**Kick-off: live centre with interchangeable tips, Morse 3**

Jobbing shops with Morse 3 tailstocks turn shafts, tubes and small pointed parts on one lathe. They want one revolving centre with a set of tips that change while the centre stays in the quill. We plan 3,000 sets a year.

**Work to be held**
- Shafts with 60° centre holes to DIN 332, mouths up to 11 mm.
- Tubes with bores of 12 to 28 mm.
- Small shafts where the tool must come within 3.5 mm of the axis.
- Shafts with a 60° male point up to 7 mm across.

**Loads and duty**
- Shafts and tubes up to 350 kg, half on the centre: 1,750 N across, with 4,500 N tailstock thrust.
- Small and pointed work: 400 N across, 1,000 N thrust.
- 1,500 hours at 200 rpm under full load; up to 4,000 rpm with light work.
- Run-out at the tip 0.01 mm at most.
- Stiffness at the tip, measured against the quill, 10 N/µm.

**Fit and size**
- Shank to DIN 228, MT3: 23.825 mm at the gauge plane, taper 0.0502 mm per mm, 81 mm from there to the rear end. The tailstock screw pushes on that end to eject the centre.
- No more than 120 mm out of the quill with any tip, and 60 mm in diameter, so that the tool slide clears.
- Whole set under 1.5 kg.

**Environment and service**
- Flood coolant and chips. The customer must be able to regrease it and take up play.

**Cost**
- Works cost 85 euros a set at most.

**Shop**
- We have CNC milling and turning, grinding, broaching, heat treatment, sheet metal and welding. Regular suppliers cover castings, forgings, mouldings, coatings, bearings, seals and fasteners.

---

## What the loads do at the tip

The hard case is 1,750 N across at the very front of a tip, with 4,500 N thrust. The required life is 1,500 h × 60 × 200 rpm = 18 million turns. I set the design loads at 2,000 N and 5,000 N, for a 400 kg workpiece, and check against the brief's figures.

Positions below run from the housing's mouth, positive toward the shank. The gauge plane is at 53 mm. The tips for full load, the pipe tip and the full points, reach −45.8 mm at most; the slim points, which carry only 400 N, reach −54.8 mm.

## Where the bearings go

A tip far out in front makes bearing spacing the first choice. A taper roller bearing sits close behind the nose, with its load centre at about 15 mm. A needle bearing centred at 66 mm, inside the shank, gives a 51 mm span.

The full load must also stay close to the roller bearing. At 71 mm ahead of its load centre, more than about 1,500 N would tilt it past the usual 4 arcminutes, by estimate. For 1,750 N the limit is 71 × 1,500 / 1,750 = 61 mm, so the pipe tip has a blunt cone on a thin rim, and the cone of the full points starts right at the stem.

- Needle bearing: 1,750 × 61 / 51 = 2.1 kN
- Roller bearing: 1,750 + 2,090 = 3.8 kN

| Choice | Alternative | Why it loses |
|---|---|---|
| Rear bearing in the shank | All bearings in the head, using the full 120 mm | Span 37 mm at most; loads rise to 4.6 and 2.9 kN, and the tip stands 12 mm further out, which costs stiffness |
| Separate thrust ball bearing | Turn the roller bearing round to take thrust too | With its 12° cup, 0.4 × 3.8 + 1.88 × 4.5 = 10.0 kN; (16/10.0)^(10/3) = 4.8 million turns |
| Loose tips in one spindle | A complete spindle for each tip | Seven spindles at about 0.32 kg make 2.2 kg |
| Tip taper 1:5 | Taper 1:20 | At friction 0.15, release after 4.5 kN needs 3.2 kN instead of 0.9 kN |
| Pipe tip with a 90° cone | 70° cone | 9 / tan 35° − 9 = 3.9 mm longer, which tilts the roller bearing too far |
| Preload set by a screwed cap | Spacer ground to each bearing stack | An extra measured and ground piece in every set |

The thrust bearing is a 51204, 40 mm outside. With 0.5 mm of room round it, the housing wall is 6.25 mm at the 53.5 mm band, and the M6 grease port needs 5.8 mm of thread. The next size, 47 mm outside, would bring the head to 60.5 mm.

## One path for thrust, another for a pull

Thrust runs through tip, socket, spindle shoulder, roller inner ring, nut, thrust bearing, chamber floor and shank. The roller outer ring ends 3 mm short of the step behind it, so it cannot take a share.

The cap pushes that outer ring rearward until both bearings are preloaded, at about 300 N, judged by drag torque. A 0.4 mm gap stays open behind the cap's flange for bearing tolerances and later wear. A pull on the nose returns through the rollers into the cap.

## A spindle that is also a raceway

The needles run directly on the spindle's 12 mm tail and the seal on its 30 mm land, so the spindle is bearing steel at about 60 HRC. The highest plain bending stress behind the front bearing is at the step to the 20 mm seat: 2.09 kN × 42 mm = 88 N·m, or 112 MPa.

The shank must stay strong round the needle bearing. Five millimetres inside the quill, 3.84 kN × 43 mm = 165 N·m acts on a 23.6/18.2 mm tube and gives 198 MPa. Tempered 42CrMo4, with a yield of about 650 MPa at this bar size, carries that and takes a hard taper surface.

## Tips that lock, and come out again

All tips share a 19 mm stem with a 1:5 taper. The taper is both stop and lock; the stem never bottoms. Its end reaches 1.9 mm into a 7 mm cross hole in the nose. A 6.3 mm drift with a 25° slope pushes it forward by 6.3 − (7 − 1.9) = 1.2 mm. Freeing 0.9 kN takes about 0.7 kN on the drift, so it needs a tap.

The set is two full points, three slim points with necks of 6, 8 and 10.5 mm, a pipe tip from 11 to 29 mm, and a hollow tip with an 8 mm cone. On the pipe tip's 90° cone a tube keeps contact all round up to half the thrust, 2,250 N across. The full points end in a 1 mm flat, which stands free in the pilot of the centre hole. The socket is blind, so coolant cannot pass through it to the bearings.

## Keeping coolant out at 4,000 rpm

A splash ring turns with the nose and dips 0.8 mm into a recess in the cap, with 0.5 mm gaps. Behind it a lip seal runs at π × 0.030 × 4,000 / 60 = 6.3 m/s. The ring is aluminium because at 150 °C its bore has grown 0.09 mm, enough to pass its 0.08 mm interference; steel would grow about half that.

## Materials and processes at 3,000 sets

Every made piece is round, so all start as bar on CNC lathes, with no dies or patterns to pay for. Carbon steel serves for cap, nut and plug, where nothing runs on the surface.

| Piece | Material | Process | What it asks of the shape |
|---|---|---|---|
| Housing | Alloy steel 42CrMo4 | Turn, bore, harden taper, blacken, grind | 60° seat outside the plug thread; wheel and thread run-outs |
| Spindle | Bearing steel 100Cr6 | Turn, drill, harden, grind | Centre in the tail; undercuts |
| Tips | Bearing steel 100Cr6 | Turn, harden, grind | One common stem |
| Cap | Steel C45 | Turn, drill, blacken | Thread, seal seat and spigot face in one chucking |
| Spindle nut | Steel C45 | Turn, drill, grind faces | Parallel faces |
| Plug | Steel C45 | Turn, broach, blacken | Chip room under the hexagon |
| Splash ring | Aluminium 6061-T6 | Turn, anodise | Lead-in at the bore |
| Drift | Alloy steel 42CrMo4 | Turn, mill slope, harden, blacken | Blunt end |

Bought: taper roller bearing 32905, thrust bearing 51204, needle bearing HK1212, FKM seal 30 × 37 × 4 and an M6 × 4 set screw.

## Building it from the nose

1. Press the greased needle bearing into the shank from the front.
2. Fit the roller bearing to the spindle, then the nut with thread locker.
3. With the nose down and the roller outer ring held up, add the thrust bearing and lower the housing over it.
4. Press the seal into the cap, lead it over the nose on a sleeve, and set the preload before the thread locker cures.
5. Heat the splash ring and push it against its collar.
6. Fit plug and port screw, and run in.
7. Grind the tip socket with the spindle turning in its own bearings. This removes their run-out from the tip.

## Check against the brief

| Target | Verdict |
|---|---|
| MT3 shank, 81 mm to the end | Met; the plug head forms the last 4.5 mm and takes the ejecting screw |
| 120 mm out of the quill | Met: 107.8 mm with the slim points, the longest |
| 60 mm diameter | Met: 53.5 mm |
| Set under 1.5 kg | Met: 1.19 kg |
| Range of work | Met: centre holes to 12.8 mm, tubes 11 to 29 mm, 3 mm neck radius, male points to 8 mm |
| Full load | Shank met by calculation: 198 plus 26 MPa, against 650 MPa. The pipe tip has about 150 MPa bending plus 40 MPa compression at the socket mouth; the bending reverses every turn, and fatigue under the socket's edge is still to be worked out. The roller bearing isn't shown to keep its usual tilt limit: by estimate, 1,750 N at 60.8 mm tilts it like 1,750 × 60.8 / 71 = 1,500 N at 71 mm, which is the limit itself. Its running at full load is still to be tested |
| Small-work load | Met by calculation: about 250 MPa bending plus 35 MPa in the 6 mm neck, where hardened 100Cr6 bears some 600 MPa in rotating bending |
| 18 million turns | To be tested. Needles: (6.4/2.09)^(10/3) = 42 million. Tilt loads the thrust balls unevenly; I estimate at least 25 million at the design loads |
| 4,000 rpm | To be tested for heat in a long dry run |
| Run-out 0.01 mm | To be tested on each centre |
| 10 N/µm | **Missed:** a tip 71 mm ahead of the load centre would give about 7.6 N/µm, with the shank's bending. At 61 mm the front bearing's load falls from 122/51 to 112/51 of the tip's, so I estimate 7.6 × (122/112)² = 9.0 N/µm for pipe tip and full points, and less for the other tips. Before release, nose and tips must be shortened further until a sample centre measures 10, which may cost room for the tool and length in the taper; the model doesn't have this yet |
| Tip change in the quill | Met, with the drift |
| Coolant and chips | To be tested |
| Regreasing and play | Met: port, plug as vent, adjustable cap |
| 85 euros | Not costed; catalogue bearings, bar stock, C45 and the adjusting cap serve it, but parts and shop time must be added up before release |

**Weak spots: I accept only the last**
- Precise work needs light cuts because of the stiffness.
- At 1,750 N across, the roller bearing tilts by the usual 4 arcminutes, by estimate, with nothing in reserve. The shorter nose and tips that stiffness calls for must bring this down too.
- On a full point, a shaft with an 11 mm centre hole ends only 4.9 mm from the nose, which leaves the tool little room to run out. The buyer must be asked whether it is enough.
- The 1:5 taper locks only above a friction of 0.1, so stem and socket must be wiped dry. If a sample lets go under flood coolant, the taper must become slimmer.
- Only its fit holds the splash ring. With 0.04 mm left at the loose end of the tolerances, it slackens near 135 °C. Should the dry run bring the nose close to that, the ring needs a retainer in front.
- After new bearings, the socket must be ground again.

design.py (build123d, millimetres) builds the pieces and their assembly, and ends with product, the parts list, where each made piece names the folder of its shop programs. Its other words: bodies: what moves as one, the first standing still; joins: how the copies of a body hold; joints: a tree, each at 0 in the pose drawn; loose: taken away before the rest moves; stops: copies that meet at the end of a range; order: each copy with the way it comes from, and how far; show: about six seconds of the product at work; stands: false if it is held, hung or bolted down; mounted: what a wall, door or bench holds; beside: lies by the product; part_of: the larger machine; yearly: how many are made in a year; spec: the ratings, loads, sizes and flows of such a product; turn: leaves its place by turning; fills: oil, gas, sand, potting or vacuum in a vessel, not drawn; tolerances: datums, sizes and fits that matter, by piece.

FILE: design.py
"""MT3 live centre with seven interchangeable tips and a drift."""
from math import atan, degrees, radians, sqrt, tan

from build123d import *


# Housing, cap, splash ring and spindle share one origin: z runs from the housing's mouth toward the shank's end.
EDGE = 0.3
LEAD_IN = 0.7
CORNER_R, SHOULDER_R = 0.5, 1
PITCH = 1  # nut, plug and port threads
RELIEF_W = 2  # run-out for threads and grinding wheels
RELIEF_OVER, RELIEF_UNDER = 0.4, 1.5  # on the diameter, in bores and behind outside threads
POINT_ANGLE = 60  # for DIN 332 centre holes
CENTRE_D, CENTRE_PILOT_D, CENTRE_DEPTH = 3, 1.6, 3  # centre holes for grinding
PIN_HOLE_D, PIN_HOLE_DEPTH = 3.2, 3  # in cap and nut, for a hook spanner with a 3 mm pin

# Bought parts
BEARING_BORE, BEARING_D, BEARING_W, CUP_W = 25, 42, 12, 9  # 32905
CUP_BORE, CUP_ANGLE, ROLLER_ANGLE, ROLLER_L, ROLLERS = 34.6, 12, 1.2, 7.4, 22  # angles a side
THRUST_BORE, THRUST_OD, THRUST_H, THRUST_BALL, THRUST_N = 20, 40, 14, 7.938, 10  # 51204
THRUST_HB, THRUST_R = 22, 0.6  # bore of its housing washer, corner radius
NEEDLE_BORE, NEEDLE_D, NEEDLE_W, NEEDLE_WALL, NEEDLE, NEEDLES = 12, 18, 12, 1, 2, 17  # HK1212
SEAL_BORE, SEAL_D, SEAL_W = 30, 37, 4
SCREW_D, SCREW_L, SCREW_KEY, SCREW_SUNK = 6, 4, 3, 0.3  # ISO 4026

# The stack: the cap presses the taper roller bearing, the nut and the thrust bearing onto the chamber's floor
BEARING_Z = 6
NUT_THREAD, NUT_D, NUT_W = BEARING_BORE, 35, 7  # M25x1
NUT_Z = BEARING_Z + BEARING_W
THRUST_Z = NUT_Z + NUT_W
FLOOR_Z = THRUST_Z + THRUST_H
NEEDLE_Z = 60  # just inside the quill, so that the spindle's tail is short and stiff

# Housing
MOUTH_D = 45.8
BAND_D, BAND_FROM, BAND_TO = 53.5, 28.2, 39.8
BACK_D, BACK_Z, BACK_R = 51, 46, 4.5
BACK_FROM = BAND_TO + 1
ROOT_R = 3.5
MORSE_D, MORSE_TAPER, MORSE_L = 23.825, 0.0502, 81  # DIN 228 MT3, with neither tang nor drawbar thread
GAUGE_Z = 53
PLUG_HEAD_L = 4.5
SHANK_END = GAUGE_Z + MORSE_L - PLUG_HEAD_L
CAP_THREAD, CAP_PITCH = 43, 0.75  # M43x0.75, whose core passes the outer ring
CAP_CORE, CAP_RELIEF_W = CAP_THREAD - CAP_PITCH, 2 * CAP_PITCH
CAP_THREAD_L = BEARING_Z - CAP_RELIEF_W
CHAMBER_D = THRUST_OD + 1  # the housing washer centres itself on the balls
FUNNEL_D, FUNNEL_TO = 21, 44  # leads the needle cup into the shank
SHANK_BORE, SHANK_BORE_TO = NEEDLE_D + 0.2, NEEDLE_Z - 1
NEEDLE_SEAT_D, NEEDLE_SEAT_TO = NEEDLE_D - 0.02, NEEDLE_Z + NEEDLE_W + 0.5  # N6; its end stops the cup
PLUG_THREAD, PLUG_THREAD_L, PLUG_TAP_L = 14, 8, 10  # M14x1
PLUG_CORE = PLUG_THREAD - PITCH
SHANK_CENTRE_D = 16.5  # 60 degree seat outside the thread, for turning and grinding the taper
PORT_Z, PORT_SINK_D = 31, 6.4
PORT_THREAD_L = SCREW_SUNK + SCREW_L + 1.5 * PITCH  # the screw tightens in the tap's run-out, short of the chamber

# Tips: z runs from the stem's end toward the work
STEM_D, STEM_L, STEM_TAPER = 12.8, 19, 1 / 5
STEM_END_D = STEM_D - STEM_L * STEM_TAPER
POINT_L = 38.5  # slim points
FULL_FLAT_D = 1  # stands free in the centre hole's pilot
FINE_NECK, MEDIUM_NECK, STOUT_NECK = (6, 8), (8, 12), (10.5, 12)  # diameter, radius of the blend
PIPE_D, PIPE_FLAT_D, PIPE_RIM, PIPE_ANGLE = 29, 11, 1.5, 90  # short, to keep the roller bearing from tilting
PIPE_L = STEM_L + PIPE_RIM + (PIPE_D - PIPE_FLAT_D) / 2 / tan(radians(PIPE_ANGLE / 2))
HOLLOW_D, HOLLOW_L = 10.5, 31.5
HOLLOW_CONE_D, HOLLOW_PILOT_D, HOLLOW_DEPTH = 8, 3, 7  # takes pointed work
TIP_GAP = 3.3  # from a seated stem's large end to the nose

# Spindle
NOSE_D, NOSE_FRONT_D, NOSE_Z, NOSE_CONE_TO = 30, 17, -32, -20.2
NOSE_TO, COLLAR_D, COLLAR_W = -6, 31, 1  # the collar stops the splash ring
SOCKET_D, SOCKET_ANGLE = STEM_D - TIP_GAP * STEM_TAPER, 2 * degrees(atan(STEM_TAPER / 2))
SOCKET_EDGE = 0.5
SOCKET_DRILL_D, SOCKET_DEPTH = 8.5, 21  # blind
SOCKET_TO = NOSE_Z + (SOCKET_D - SOCKET_DRILL_D) / STEM_TAPER
STEM_END_Z = NOSE_Z - TIP_GAP + STEM_L
CROSS_D, CROSS_SINK_D, CROSS_Z = 7, 8.5, -14.7
JOURNAL_D, JOURNAL_TO = BEARING_BORE + 0.01, NUT_Z - 1  # k5
UNDERCUT_D = BEARING_BORE - 0.5  # grinding undercut
NUT_THREAD_FROM, NUT_THREAD_TO = JOURNAL_TO + RELIEF_W, THRUST_Z - SHOULDER_R
THRUST_SEAT_D = THRUST_BORE + 0.01  # k5
TAIL_D = SHANK_BORE - 0.8
RACE_FROM, TAIL_END = NEEDLE_Z - 1.5, NEEDLE_SEAT_TO  # the needles run on the tail

# Cap and splash ring
CAP_D, CAP_RIM = 45.5, 2
CAP_STEP_D, CAP_STEP_Z, CAP_COVE_R = 42.8, -4.2, 1.2
CAP_LIP_D, CAP_FRONT_Z = 39.8, -6.8
CAP_GAP = 0.4  # stays open behind the flange, so that the cap takes up the stack's tolerances and wear
CAP_NECK_D, CAP_THREAD_FROM = CAP_THREAD - RELIEF_UNDER, CAP_RELIEF_W - CAP_GAP
PIN_HOLE_Z = -3
RING_D, RING_Z, RING_FLAT_D, RING_DOME, RING_DOME_R = 38.2, -10, 31, 2.4, 6
RING_BORE, RING_LEAD_D = NOSE_D - 0.08, NOSE_D + 0.2  # H7; pressed on hot, and still tight at top speed
LABYRINTH = 0.5
RECESS_D, RECESS_Z = RING_D + 2 * LABYRINTH, NOSE_TO + LABYRINTH
CAP_BORE = COLLAR_D + 1  # cap and seal come off over the nose
CAGE_ROOM = 2  # between the seal and the rollers' cage
SEAL_Z, SEAL_MOUTH_D = BEARING_Z - CAGE_ROOM - SEAL_W, SEAL_D + 2 * EDGE

# Rear plug: z = 0 under its head
PLUG_D, PLUG_R = 18, 1.5
PLUG_KEY, PLUG_SINK_D = 6, 6.6
PLUG_KEY_DEPTH, PLUG_DRILL_D, PLUG_DRILL_DEPTH = 5, 6.1, 7

# Drift: z = 0 at the struck end
DRIFT_D, DRIFT_L, DRIFT_HEAD_D, DRIFT_HEAD_L = 6.3, 54, 8, 13
DRIFT_SLOPE, DRIFT_EDGE = 25, 1

PORT_TURN, CROSS_TURN = 53, 24
ON_BASE = (Align.CENTER, Align.CENTER, Align.MIN)


def morse_d(z):
    return MORSE_D - (z - GAUGE_Z) * MORSE_TAPER


def cone_l(large, small=0, angle=POINT_ANGLE):
    return (large - small) / 2 / tan(radians(angle / 2))


def profile(*corners):
    """Half section through (diameter, z) corners; a third number is the radius of the arc that leads there."""
    with BuildSketch(Plane.XZ) as sketch:
        with BuildLine():
            for start, (d, z, *arc) in zip(corners, corners[1:] + corners[:1]):
                ends = (start[0] / 2, start[1]), (d / 2, z)
                RadiusArc(*ends, *arc) if arc else Line(*ends)
        make_face()
    return sketch.sketch


def drilled(d, z, depth, sink_d=None, sink_angle=POINT_ANGLE):
    """Half section of a hole from the face at z, with its drill point; a negative depth goes toward -z."""
    way = 1 if depth > 0 else -1
    mouth = [(sink_d, z), (d, z + way * cone_l(sink_d, d, sink_angle))] if sink_d else [(d, z)]
    return profile((0, z), *mouth, (d, z + depth), (0, z + depth + way * cone_l(d, 0, 118)))


def rims(builder, *corners):
    """The circular edges at (diameter, z) corners."""
    return [edge for edge in builder.edges().filter_by(GeomType.CIRCLE) for d, z in corners
            if abs(edge.radius - d / 2) + abs(edge.arc_center.Z - z) < 1e-3]


def pin_hole(d, z):
    """What the drill takes out of the diameter d for the spanner's pin."""
    with BuildPart() as hole:
        revolve(drilled(PIN_HOLE_D, PIN_HOLE_DEPTH, -2 * PIN_HOLE_DEPTH), Axis.Z)
    return Location((d / 2, 0, z), (0, 90, 0)) * hole.part


def make_housing():
    root, end = (morse_d(BACK_Z), BACK_Z), (morse_d(SHANK_END), SHANK_END)
    with BuildPart() as housing:
        # cone, band, back and Morse shank
        revolve(profile((0, 0), (MOUTH_D, 0), (BAND_D, BAND_FROM), (BAND_D, BAND_TO), (BACK_D, BACK_FROM),
                        (BACK_D, BACK_Z), root, end, (0, SHANK_END)), Axis.Z)
        fillet(rims(housing, (BACK_D, BACK_Z)), BACK_R)
        fillet(rims(housing, root), ROOT_R)
        chamfer(rims(housing, end), LEAD_IN)
        # cap thread, bearing seat (H6: the outer ring slides), thrust chamber, needle seat and plug thread
        revolve(profile((0, 0), (CAP_THREAD, 0), (CAP_THREAD, BEARING_Z), (CAP_CORE, BEARING_Z),
                        (BEARING_D, BEARING_Z + cone_l(CAP_CORE, BEARING_D, 30)), (BEARING_D, NUT_Z), (CHAMBER_D, NUT_Z),
                        (CHAMBER_D, FLOOR_Z), (FUNNEL_D, FLOOR_Z), (SHANK_BORE, FUNNEL_TO), (SHANK_BORE, SHANK_BORE_TO),
                        (NEEDLE_SEAT_D, SHANK_BORE_TO + cone_l(SHANK_BORE, NEEDLE_SEAT_D, 30)), (NEEDLE_SEAT_D, NEEDLE_SEAT_TO),
                        (PLUG_CORE, NEEDLE_SEAT_TO + cone_l(NEEDLE_SEAT_D, PLUG_CORE, 140)), (PLUG_CORE, SHANK_END - PLUG_TAP_L),
                        (PLUG_THREAD, SHANK_END - PLUG_TAP_L), (PLUG_THREAD, SHANK_END - cone_l(SHANK_CENTRE_D, PLUG_THREAD)),
                        (SHANK_CENTRE_D, SHANK_END), (0, SHANK_END)), Axis.Z, mode=Mode.SUBTRACT)
        for d, z in ((CAP_THREAD, BEARING_Z), (BEARING_D, NUT_Z)):
            with Locations((0, 0, z - CAP_RELIEF_W)):
                Cylinder((d + RELIEF_OVER) / 2, CAP_RELIEF_W, align=ON_BASE, mode=Mode.SUBTRACT)
        fillet(rims(housing, (CHAMBER_D, FLOOR_Z)), CORNER_R)
        chamfer(rims(housing, (MOUTH_D, 0)), EDGE)
        with Locations(Plane((-BAND_D / 2, 0, PORT_Z), z_dir=(-1, 0, 0))):  # grease port
            CounterSinkHole(SCREW_D / 2, PORT_SINK_D / 2, PORT_THREAD_L, 90)
            Hole((SCREW_D - PITCH) / 2, BAND_D / 2)
    return housing.part


def make_spindle():
    shoulder, seat_root, race_root = (UNDERCUT_D, BEARING_Z), (THRUST_SEAT_D, NUT_THREAD_TO), (NEEDLE_BORE, RACE_FROM)
    neck, collar_to = NUT_THREAD - RELIEF_UNDER, NOSE_TO + COLLAR_W
    with BuildPart() as spindle:
        # nose, collar, seal land, bearing journal with its undercut, nut thread, thrust washer seat, tail and needle race
        revolve(profile((0, NOSE_Z), (NOSE_FRONT_D, NOSE_Z), (NOSE_D, NOSE_CONE_TO), (NOSE_D, NOSE_TO),
                        (COLLAR_D, NOSE_TO), (COLLAR_D, collar_to), (SEAL_BORE, collar_to + cone_l(COLLAR_D, SEAL_BORE, 30)),
                        (SEAL_BORE, BEARING_Z), shoulder, (UNDERCUT_D, BEARING_Z + RELIEF_W / 2), (JOURNAL_D, BEARING_Z + RELIEF_W),
                        (JOURNAL_D, JOURNAL_TO - EDGE), (JOURNAL_D - EDGE, JOURNAL_TO), (neck, JOURNAL_TO),
                        (neck, JOURNAL_TO + RELIEF_W / 2), (NUT_THREAD, NUT_THREAD_FROM), (NUT_THREAD, NUT_THREAD_TO),
                        seat_root, (THRUST_SEAT_D, FLOOR_Z), (TAIL_D, FUNNEL_TO), (TAIL_D, RACE_FROM),
                        race_root, (NEEDLE_BORE, TAIL_END), (0, TAIL_END)), Axis.Z)
        fillet(rims(spindle, shoulder, (neck, JOURNAL_TO)), CORNER_R)
        fillet(rims(spindle, seat_root, race_root), SHOULDER_R)
        chamfer(rims(spindle, (NUT_THREAD, NUT_THREAD_TO), (NEEDLE_BORE, TAIL_END)), LEAD_IN)
        revolve(drilled(SOCKET_DRILL_D, NOSE_Z, SOCKET_DEPTH, SOCKET_D, SOCKET_ANGLE), Axis.Z, mode=Mode.SUBTRACT)
        chamfer(rims(spindle, (SOCKET_D, NOSE_Z)), SOCKET_EDGE)
        chamfer(rims(spindle, (NOSE_FRONT_D, NOSE_Z), (SEAL_BORE, BEARING_Z), (TAIL_D, RACE_FROM)), EDGE)
        revolve(drilled(CENTRE_PILOT_D, TAIL_END, -CENTRE_DEPTH, CENTRE_D), Axis.Z, mode=Mode.SUBTRACT)
        with Locations(*[Plane((side * NOSE_D / 2, 0, CROSS_Z), z_dir=(side, 0, 0)) for side in (1, -1)]):  # for the drift
            CounterSinkHole(CROSS_D / 2, CROSS_SINK_D / 2, NOSE_D / 2, 90)
    return spindle.part


def make_cap():
    with BuildPart() as cap:
        # its spigot bears on the outer ring and sets the preload
        revolve(profile((RECESS_D, CAP_FRONT_Z), (CAP_LIP_D, CAP_FRONT_Z), (CAP_STEP_D, CAP_STEP_Z), (CAP_STEP_D, -CAP_RIM),
                        (CAP_D, -CAP_RIM), (CAP_D, -CAP_GAP), (CAP_NECK_D, -CAP_GAP), (CAP_NECK_D, CAP_THREAD_FROM),
                        (CAP_THREAD, CAP_THREAD_FROM), (CAP_THREAD, CAP_THREAD_L), (CAP_NECK_D, CAP_THREAD_L + CAP_PITCH),
                        (CAP_NECK_D, BEARING_Z), (SEAL_MOUTH_D, BEARING_Z), (SEAL_D, BEARING_Z - cone_l(SEAL_MOUTH_D, SEAL_D, 30)),
                        (SEAL_D, SEAL_Z), (CAP_BORE, SEAL_Z), (CAP_BORE, RECESS_Z), (RECESS_D, RECESS_Z)), Axis.Z)
        fillet(rims(cap, (CAP_STEP_D, -CAP_RIM)), CAP_COVE_R)
        add(pin_hole(CAP_STEP_D, PIN_HOLE_Z), mode=Mode.SUBTRACT)
    return cap.part


def make_splash_ring():
    with BuildPart() as ring:
        revolve(profile((RING_BORE, RING_Z), (RING_FLAT_D, RING_Z), (RING_D, RING_Z + RING_DOME, -RING_DOME_R),
                        (RING_D, NOSE_TO), (RING_LEAD_D, NOSE_TO),
                        (RING_BORE, NOSE_TO - cone_l(RING_LEAD_D, RING_BORE, 30))), Axis.Z)
    return ring.part


def make_spindle_nut():
    with BuildPart() as nut:  # clamps the inner ring and backs the thrust washer, with faces ground parallel
        Cylinder(NUT_D / 2, NUT_W, align=ON_BASE)
        Hole(NUT_THREAD / 2)
        with PolarLocations(0, 2):
            add(pin_hole(NUT_D, NUT_W / 2), mode=Mode.SUBTRACT)
    return nut.part


def make_plug():
    neck = PLUG_THREAD - RELIEF_UNDER
    with BuildPart() as plug:
        revolve(profile((0, -PLUG_THREAD_L), (PLUG_THREAD, -PLUG_THREAD_L), (PLUG_THREAD, -RELIEF_W), (neck, -RELIEF_W),
                        (neck, 0), (PLUG_D, 0), (PLUG_D, PLUG_HEAD_L), (0, PLUG_HEAD_L)), Axis.Z)
        fillet(rims(plug, (PLUG_D, PLUG_HEAD_L)), PLUG_R)
        chamfer(rims(plug, (PLUG_THREAD, -PLUG_THREAD_L)), LEAD_IN)
        revolve(drilled(PLUG_DRILL_D, PLUG_HEAD_L, -PLUG_DRILL_DEPTH, PLUG_SINK_D, 90), Axis.Z, mode=Mode.SUBTRACT)
        with BuildSketch(Plane.XY.offset(PLUG_HEAD_L)):
            RegularPolygon(PLUG_KEY / 2, 6, major_radius=False)
        extrude(amount=-PLUG_KEY_DEPTH, mode=Mode.SUBTRACT)
    return plug.part


def tip_blank(*head):
    """The taper stem that all tips share, under a head."""
    with BuildPart() as tip:
        revolve(profile((0, 0), (STEM_END_D, 0), (STEM_D, STEM_L), *head), Axis.Z)
        chamfer(rims(tip, (STEM_END_D, 0)), LEAD_IN)
    return tip.part


def make_full_point():
    length = STEM_L + cone_l(STEM_D, FULL_FLAT_D)  # the cone starts at the stem, as close to the bearings as it can
    return tip_blank((FULL_FLAT_D, length), (0, length))


def make_slim_point(neck, blend_r):
    blend_l = sqrt(blend_r ** 2 - (blend_r - (STEM_D - neck) / 2) ** 2)
    return tip_blank((neck, STEM_L + blend_l, blend_r), (neck, POINT_L - cone_l(neck)), (0, POINT_L))


def make_pipe_tip():
    with BuildPart() as tip:
        add(tip_blank((PIPE_D, STEM_L), (PIPE_D, STEM_L + PIPE_RIM), (PIPE_FLAT_D, PIPE_L), (0, PIPE_L)))
        fillet(rims(tip, (STEM_D, STEM_L)), SHOULDER_R)
        chamfer(rims(tip, (PIPE_D, STEM_L)), EDGE)
    return tip.part


def make_hollow_tip():
    with BuildPart() as tip:
        add(tip_blank((HOLLOW_D, STEM_L), (HOLLOW_D, HOLLOW_L), (0, HOLLOW_L)))
        fillet(rims(tip, (HOLLOW_D, STEM_L)), CORNER_R)
        chamfer(rims(tip, (HOLLOW_D, HOLLOW_L)), EDGE)
        revolve(drilled(HOLLOW_PILOT_D, HOLLOW_L, -HOLLOW_DEPTH, HOLLOW_CONE_D), Axis.Z, mode=Mode.SUBTRACT)
        revolve(drilled(CENTRE_PILOT_D, 0, CENTRE_DEPTH, CENTRE_D), Axis.Z, mode=Mode.SUBTRACT)
    return tip.part


def make_drift():
    with BuildPart() as drift:
        Cylinder(DRIFT_HEAD_D / 2, DRIFT_HEAD_L, align=ON_BASE)
        Cylinder(DRIFT_D / 2, DRIFT_L, align=ON_BASE)
        chamfer(rims(drift, (DRIFT_HEAD_D, 0)), EDGE)
        fillet(rims(drift, (DRIFT_D, DRIFT_HEAD_L)), CORNER_R)
        split(bisect_by=Plane((DRIFT_D / 2 - DRIFT_EDGE, 0, DRIFT_L), z_dir=(1, 0, -tan(radians(DRIFT_SLOPE)))))
    return drift.part


def make_bearing_outer_ring():
    with BuildPart() as ring:  # its thick end lies on z = 0
        revolve(profile((CUP_BORE, 0), (BEARING_D, 0), (BEARING_D, CUP_W),
                        (CUP_BORE + 2 * CUP_W * tan(radians(CUP_ANGLE)), CUP_W)), Axis.Z)
        chamfer(rims(ring, (BEARING_D, 0), (BEARING_D, CUP_W)), EDGE)
    return ring.part


def make_bearing_inner_ring():
    apex, lean = cone_l(CUP_BORE - 0.04, 0, 2 * CUP_ANGLE), CUP_ANGLE - ROLLER_ANGLE  # all its cones meet at z = -apex
    start, low, high = apex + 2.6, 1.3, CUP_W - 0.2  # the rollers' small ends, and the two ribs

    def on_cone(angle, z, more=0):
        return 2 * (apex + z) * tan(radians(angle)) + more, z

    with BuildPart() as ring:
        raceway = [on_cone(lean - ROLLER_ANGLE, z, rib) for z, rib in ((low, 1.4), (low, 0.1), (high, 0.1), (high, 2.6))]
        revolve(profile((BEARING_BORE, 0), (raceway[0][0], 0), *raceway,
                        (raceway[-1][0], BEARING_W), (BEARING_BORE, BEARING_W)), Axis.Z)
        chamfer(rims(ring, (BEARING_BORE, 0), (BEARING_BORE, BEARING_W)), EDGE)
        cage = [on_cone(lean, z, more) for z, more in ((EDGE, 0.8), (EDGE, 1.8), (CUP_W, 1.8), (CUP_W, 0.8))]
        revolve(profile(*cage), Axis.Z)
        with PolarLocations(0, ROLLERS), Locations(Pos(0, 0, -apex) * Rot(0, lean, 0) * Pos(0, 0, start)):
            Cone(start * tan(radians(ROLLER_ANGLE)), (start + ROLLER_L) * tan(radians(ROLLER_ANGLE)), ROLLER_L, align=ON_BASE)
    return ring.part


def make_thrust_washer(bore, outside):
    with BuildPart() as washer:
        Cylinder(outside / 2, (THRUST_H - 0.55 * THRUST_BALL) / 2, align=ON_BASE)
        Hole(bore / 2)
        fillet(rims(washer, (bore, 0), (outside, 0)), THRUST_R)
        with Locations((0, 0, THRUST_H / 2 + 0.02 * THRUST_BALL - 0.02)):  # ball groove
            Torus((THRUST_BORE + THRUST_OD) / 4, 0.52 * THRUST_BALL, mode=Mode.SUBTRACT)
    return washer.part


def make_thrust_balls():
    mean = (THRUST_BORE + THRUST_OD) / 2
    with BuildPart() as balls:
        Cylinder(mean / 2 + 0.58 * THRUST_BALL, 0.35 * THRUST_BALL)  # cage
        Hole(mean / 2 - 0.58 * THRUST_BALL)
        with PolarLocations(mean / 2, THRUST_N):
            Sphere(THRUST_BALL / 2)
    return balls.part


def make_needle_cup():
    with BuildPart() as cup:
        Cylinder(NEEDLE_D / 2, NEEDLE_W)
        fillet(cup.edges().filter_by(GeomType.CIRCLE), 0.8 * NEEDLE_WALL)
        Cylinder(NEEDLE_D / 2 - NEEDLE_WALL, NEEDLE_W - 2 * NEEDLE_WALL, mode=Mode.SUBTRACT)
        Hole(NEEDLE_BORE / 2 + 0.2 * NEEDLE)
    return cup.part


def make_needles():
    middle, room = (NEEDLE_BORE + NEEDLE) / 2, NEEDLE_W - 2 * NEEDLE_WALL
    with BuildPart() as needles:
        Cylinder(middle + 0.25 * NEEDLE, room - 0.2)  # cage
        Hole(middle - 0.2 * NEEDLE)
        with PolarLocations(middle, NEEDLES):
            Cylinder(NEEDLE / 2 - 0.01, room - 1.4)
    return needles.part


def make_seal():
    case = [(0.93, 0), (1, 0.1), (1, 0.9), (0.93, 1), (0.72, 1), (0.72, 0.28)]  # shares of its height and width
    lip = [(0.45, 0.28), (0.4, 0.5), (0.55, 0.6), (0.55, 0.85), (0.33, 0.95), (0, 0.72), (0.3, 0.28), (0.3, 0)]
    with BuildPart() as seal:  # drawn as fitted, without the garter spring that presses its lip
        revolve(profile(*[(SEAL_BORE + a * (SEAL_D - SEAL_BORE), b * SEAL_W) for a, b in case + lip]), Axis.Z)
    return seal.part


def make_port_screw():
    with BuildPart() as screw:
        Cylinder(SCREW_D / 2, SCREW_L, align=(Align.CENTER, Align.CENTER, Align.MAX))
        chamfer(screw.edges().filter_by(GeomType.CIRCLE), 0.6 * PITCH)
        with BuildSketch():
            RegularPolygon(SCREW_KEY / 2, 6, major_radius=False)
        extrude(amount=-SCREW_L / 2, mode=Mode.SUBTRACT)
    return screw.part


if __name__ == "__main__":
    still = Pos(0, 0, BAND_D / 2) * Rot(PORT_TURN, 0, 0) * Rot(0, 90, 0)
    turning = Pos(0, 0, BAND_D / 2) * Rot(CROSS_TURN, 0, 0) * Rot(0, 90, 0)
    flip = Rot(180, 0, 0)
    full_point = make_full_point()
    assembly = Compound(children=[
        still * make_housing(),  # Housing-1
        still * make_cap(),  # Cap-1
        still * Pos(0, 0, SEAL_Z) * make_seal(),  # Shaft seal-1
        still * Pos(0, 0, SHANK_END) * Rot(0, 0, 30) * make_plug(),  # Plug-1
        still * Location((SCREW_SUNK - BAND_D / 2, 0, PORT_Z), (0, -90, 0)) * make_port_screw(),  # Port screw-1
        turning * make_spindle(),  # Spindle-1
        turning * make_splash_ring(),  # Splash ring-1
        still * Pos(0, 0, BEARING_Z) * make_bearing_outer_ring(),  # Bearing outer ring-1
        turning * Pos(0, 0, BEARING_Z) * make_bearing_inner_ring(),  # Bearing inner ring-1
        turning * Pos(0, 0, NUT_Z) * make_spindle_nut(),  # Spindle nut-1
        turning * Pos(0, 0, THRUST_Z) * make_thrust_washer(THRUST_BORE, THRUST_OD - 0.2),  # Thrust shaft washer-1
        turning * Pos(0, 0, THRUST_Z + THRUST_H / 2) * make_thrust_balls(),  # Thrust balls-1
        still * Pos(0, 0, FLOOR_Z) * flip * make_thrust_washer(THRUST_HB, THRUST_OD),  # Thrust housing washer-1
        still * Pos(0, 0, NEEDLE_Z + NEEDLE_W / 2) * make_needle_cup(),  # Needle cup-1
        turning * Pos(0, 0, NEEDLE_Z + NEEDLE_W / 2) * make_needles(),  # Needles-1
        turning * Pos(0, 0, STEM_END_Z) * flip * make_pipe_tip(),  # Pipe tip-1
        *[Pos(x, 62, 0) * full_point for x in (-46.5, -77)],  # Full point
        Pos(-107, 89, 0) * make_slim_point(*FINE_NECK),  # Fine point-1
        Pos(-58, 96, 0) * make_slim_point(*MEDIUM_NECK),  # Medium point-1
        Pos(-83, 99, 0) * make_slim_point(*STOUT_NECK),  # Stout point-1
        Pos(-129, 74, HOLLOW_L) * flip * make_hollow_tip(),  # Hollow tip-1
        Pos(-95, 63, DRIFT_HEAD_D / 2) * Rot(0, 0, 236) * Rot(0, 90, 0) * make_drift(),  # Drift-1
    ])

HARD = {"material": "bearing steel 100Cr6", "finish": "ground steel"}
ROLLER_BEARING = {"bought": "taper roller bearing 32905, 25 x 42 x 12, P5", **HARD}  # C 16 kN
THRUST_BEARING = {"bought": "thrust ball bearing 51204, 20 x 40 x 14", **HARD}  # C 22.5 kN
NEEDLE_BEARING = {"bought": "drawn cup needle bearing HK1212, 12 x 18 x 12", **HARD}  # C 6.4 kN
LOOSE_SET = ["Full point-1", "Full point-2", "Fine point-1", "Medium point-1", "Stout point-1", "Hollow tip-1", "Drift-1"]
FRONT, REAR = [-1, 0, 0], [1, 0, 0]
WORK_AT = [STEM_END_Z - (STEM_L + PIPE_RIM + PIPE_L) / 2, 0, BAND_D / 2]

product = {
    "name": "MT3 live centre with interchangeable tips",
    "yearly": 3000,
    "pieces": {
        # the housing is blackened, then ground bright on taper and band only
        "Housing": {"folder": "housing", "material": "alloy steel 42CrMo4", "finish": "ground steel", "threads": [
            {"male": False, "d": CAP_THREAD, "pitch": CAP_PITCH, "from": [0, 0, 0], "to": [0, 0, CAP_THREAD_L]},
            {"male": False, "d": PLUG_THREAD, "pitch": PITCH, "from": [0, 0, SHANK_END], "to": [0, 0, SHANK_END - PLUG_TAP_L]}]},
        "Cap": {"folder": "cap", "material": "steel C45", "finish": "blackened steel", "threads": [
            {"male": True, "d": CAP_THREAD, "pitch": CAP_PITCH, "from": [0, 0, CAP_THREAD_FROM], "to": [0, 0, CAP_THREAD_L]}]},
        "Plug": {"folder": "plug", "material": "steel C45", "finish": "blackened steel", "threads": [
            {"male": True, "d": PLUG_THREAD, "pitch": PITCH, "from": [0, 0, -RELIEF_W], "to": [0, 0, -PLUG_THREAD_L]}]},
        "Spindle": {"folder": "spindle", **HARD, "threads": [
            {"male": True, "d": NUT_THREAD, "pitch": PITCH, "from": [0, 0, NUT_THREAD_FROM], "to": [0, 0, NUT_THREAD_TO]}]},
        "Spindle nut": {"folder": "spindle_nut", "material": "steel C45", "finish": "ground steel", "threads": [
            {"male": False, "d": NUT_THREAD, "pitch": PITCH, "from": [0, 0, 0], "to": [0, 0, NUT_W]}]},
        "Splash ring": {"folder": "splash_ring", "material": "aluminium 6061-T6", "finish": "anodised aluminium"},
        "Pipe tip": {"folder": "pipe_tip", **HARD},  # stays black where it is not ground
        "Full point": {"folder": "full_point", **HARD},
        "Fine point": {"folder": "fine_point", **HARD},
        "Medium point": {"folder": "medium_point", **HARD},
        "Stout point": {"folder": "stout_point", **HARD},
        "Hollow tip": {"folder": "hollow_tip", **HARD},  # its nose stays black
        "Drift": {"folder": "drift", "material": "alloy steel 42CrMo4", "finish": "blackened steel"},
        "Bearing outer ring": {**ROLLER_BEARING, "grams": 24},
        "Bearing inner ring": {**ROLLER_BEARING, "grams": 39},
        "Thrust shaft washer": {**THRUST_BEARING, "grams": 31.5},
        "Thrust balls": {**THRUST_BEARING, "grams": 20.8},
        "Thrust housing washer": {**THRUST_BEARING, "grams": 30.7},
        "Needle cup": {**NEEDLE_BEARING, "material": "case-hardened sheet steel", "grams": 5.5},
        "Needles": {**NEEDLE_BEARING, "grams": 4.5},
        "Shaft seal": {"bought": "rotary shaft seal 30 x 37 x 4, type A, FKM", "material": "rubber FKM", "finish": "black rubber", "grams": 4},
        "Port screw": {"bought": "ISO4026 M6x4", "finish": "blackened steel"},
    },
    "bodies": {
        "housing": ["Housing-1"],
        "spindle": ["Spindle-1", "Splash ring-1", "Bearing inner ring-1", "Spindle nut-1",
                    "Thrust shaft washer-1", "Thrust balls-1", "Needles-1"],  # the cages go round at about half speed
        "tip": ["Pipe tip-1"],
    },
    "joins": [["Splash ring-1", "Spindle-1", "press"], ["Bearing inner ring-1", "Spindle-1", "press"],
              ["Thrust shaft washer-1", "Spindle-1", "press"], ["Needle cup-1", "Housing-1", "press"],
              ["Shaft seal-1", "Cap-1", "press"],
              ["Spindle nut-1", "Spindle-1", "glue"],  # medium thread locker
              ["Cap-1", "Housing-1", "glue"],  # medium thread locker, which keeps the preload set and seals the thread
              ["Port screw-1", "Housing-1", "glue"]],  # thread sealant that a key undoes for greasing
    "joints": [
        {"name": "turn", "type": "hinge", "on": "housing", "moves": "spindle", "at": [BEARING_Z + CUP_W, 0, BAND_D / 2], "axis": REAR},
        {"name": "change tip", "type": "slide", "on": "spindle", "moves": "tip", "at": [NOSE_Z, 0, BAND_D / 2], "axis": FRONT,
         "range": [0, 30], "loose": True},  # the stem wedges in its socket until the drift is tapped in
    ],
    "stops": [{"joint": "change tip", "at": 0, "between": ["Pipe tip-1", "Spindle-1"]}],
    "order": [
        {"put": ["Housing-1"]},
        {"put": ["Needle cup-1", "Needles-1"], "from": FRONT, "travel": 80},
        {"group": "spindle", "steps": [
            {"put": ["Spindle-1"]},
            {"put": ["Bearing outer ring-1", "Bearing inner ring-1"], "from": REAR, "travel": 75},
            {"put": ["Spindle nut-1"], "from": REAR, "travel": 60},
            {"put": ["Thrust shaft washer-1", "Thrust balls-1", "Thrust housing washer-1"], "from": REAR, "travel": 55}]},
        {"put": ["@spindle"], "from": FRONT, "travel": 80},  # nose down, so that the housing washer lies centred on its balls
        {"group": "cap", "steps": [{"put": ["Cap-1"]}, {"put": ["Shaft seal-1"], "from": REAR, "travel": 15}]},
        {"put": ["@cap"], "from": FRONT, "travel": 45},  # a fitting sleeve leads the lip over cross hole and collar
        {"put": ["Splash ring-1"], "from": FRONT, "travel": 35},
        {"put": ["Plug-1"], "from": REAR, "travel": 15},  # nut, cap, plug and port screw are screwed in
        {"put": ["Port screw-1"], "from": Vector(0, 0, 1).rotate(Axis.X, PORT_TURN), "travel": 12},
        {"put": ["Pipe tip-1"], "from": FRONT, "travel": 25},  # once the socket is ground true in the spindle's own bearings
        {"put": LOOSE_SET, "from": [0, 0, 1], "travel": 20},
    ],
    "show": [{"move": {"turn": 1080}, "seconds": 3.5, "steady": True},
             {"move": {"change tip": 30}, "seconds": 1.3}, {"move": {"change tip": 0}, "seconds": 1.2}],
    "stands": False,
    "mounted": ["Housing-1"],
    "part_of": "lathe tailstock",
    "beside": LOOSE_SET,
    "fills": [{"in": "Housing-1", "of": "lithium grease", "litres": 0.004}],  # a third of the free room round the bearings
    "tolerances": {
        "Spindle": {"features": [{"at": [JOURNAL_D / 2, 0, BEARING_Z + BEARING_W / 2], "size": "h5"}]},  # 25 k5 for the inner ring
        "Splash ring": {"features": [{"at": [RING_BORE / 2, 0, (RING_Z + NOSE_TO) / 2], "size": "H7"}]},
    },
    "spec": {
        "size": [None, None, BAND_D],
        "grams": 1190,  # the whole set
        "mates": [["Housing-1", "MT3 shank", [GAUGE_Z, 0, BAND_D / 2], REAR]],
        "loads": [{"on": "Pipe tip-1", "newtons": 2000, "way": [0, 0, -1], "at": WORK_AT},  # half of a 400 kg workpiece, turned slowly
                  {"on": "Pipe tip-1", "newtons": 5000, "way": REAR, "at": WORK_AT}],  # tailstock thrust
    },
}
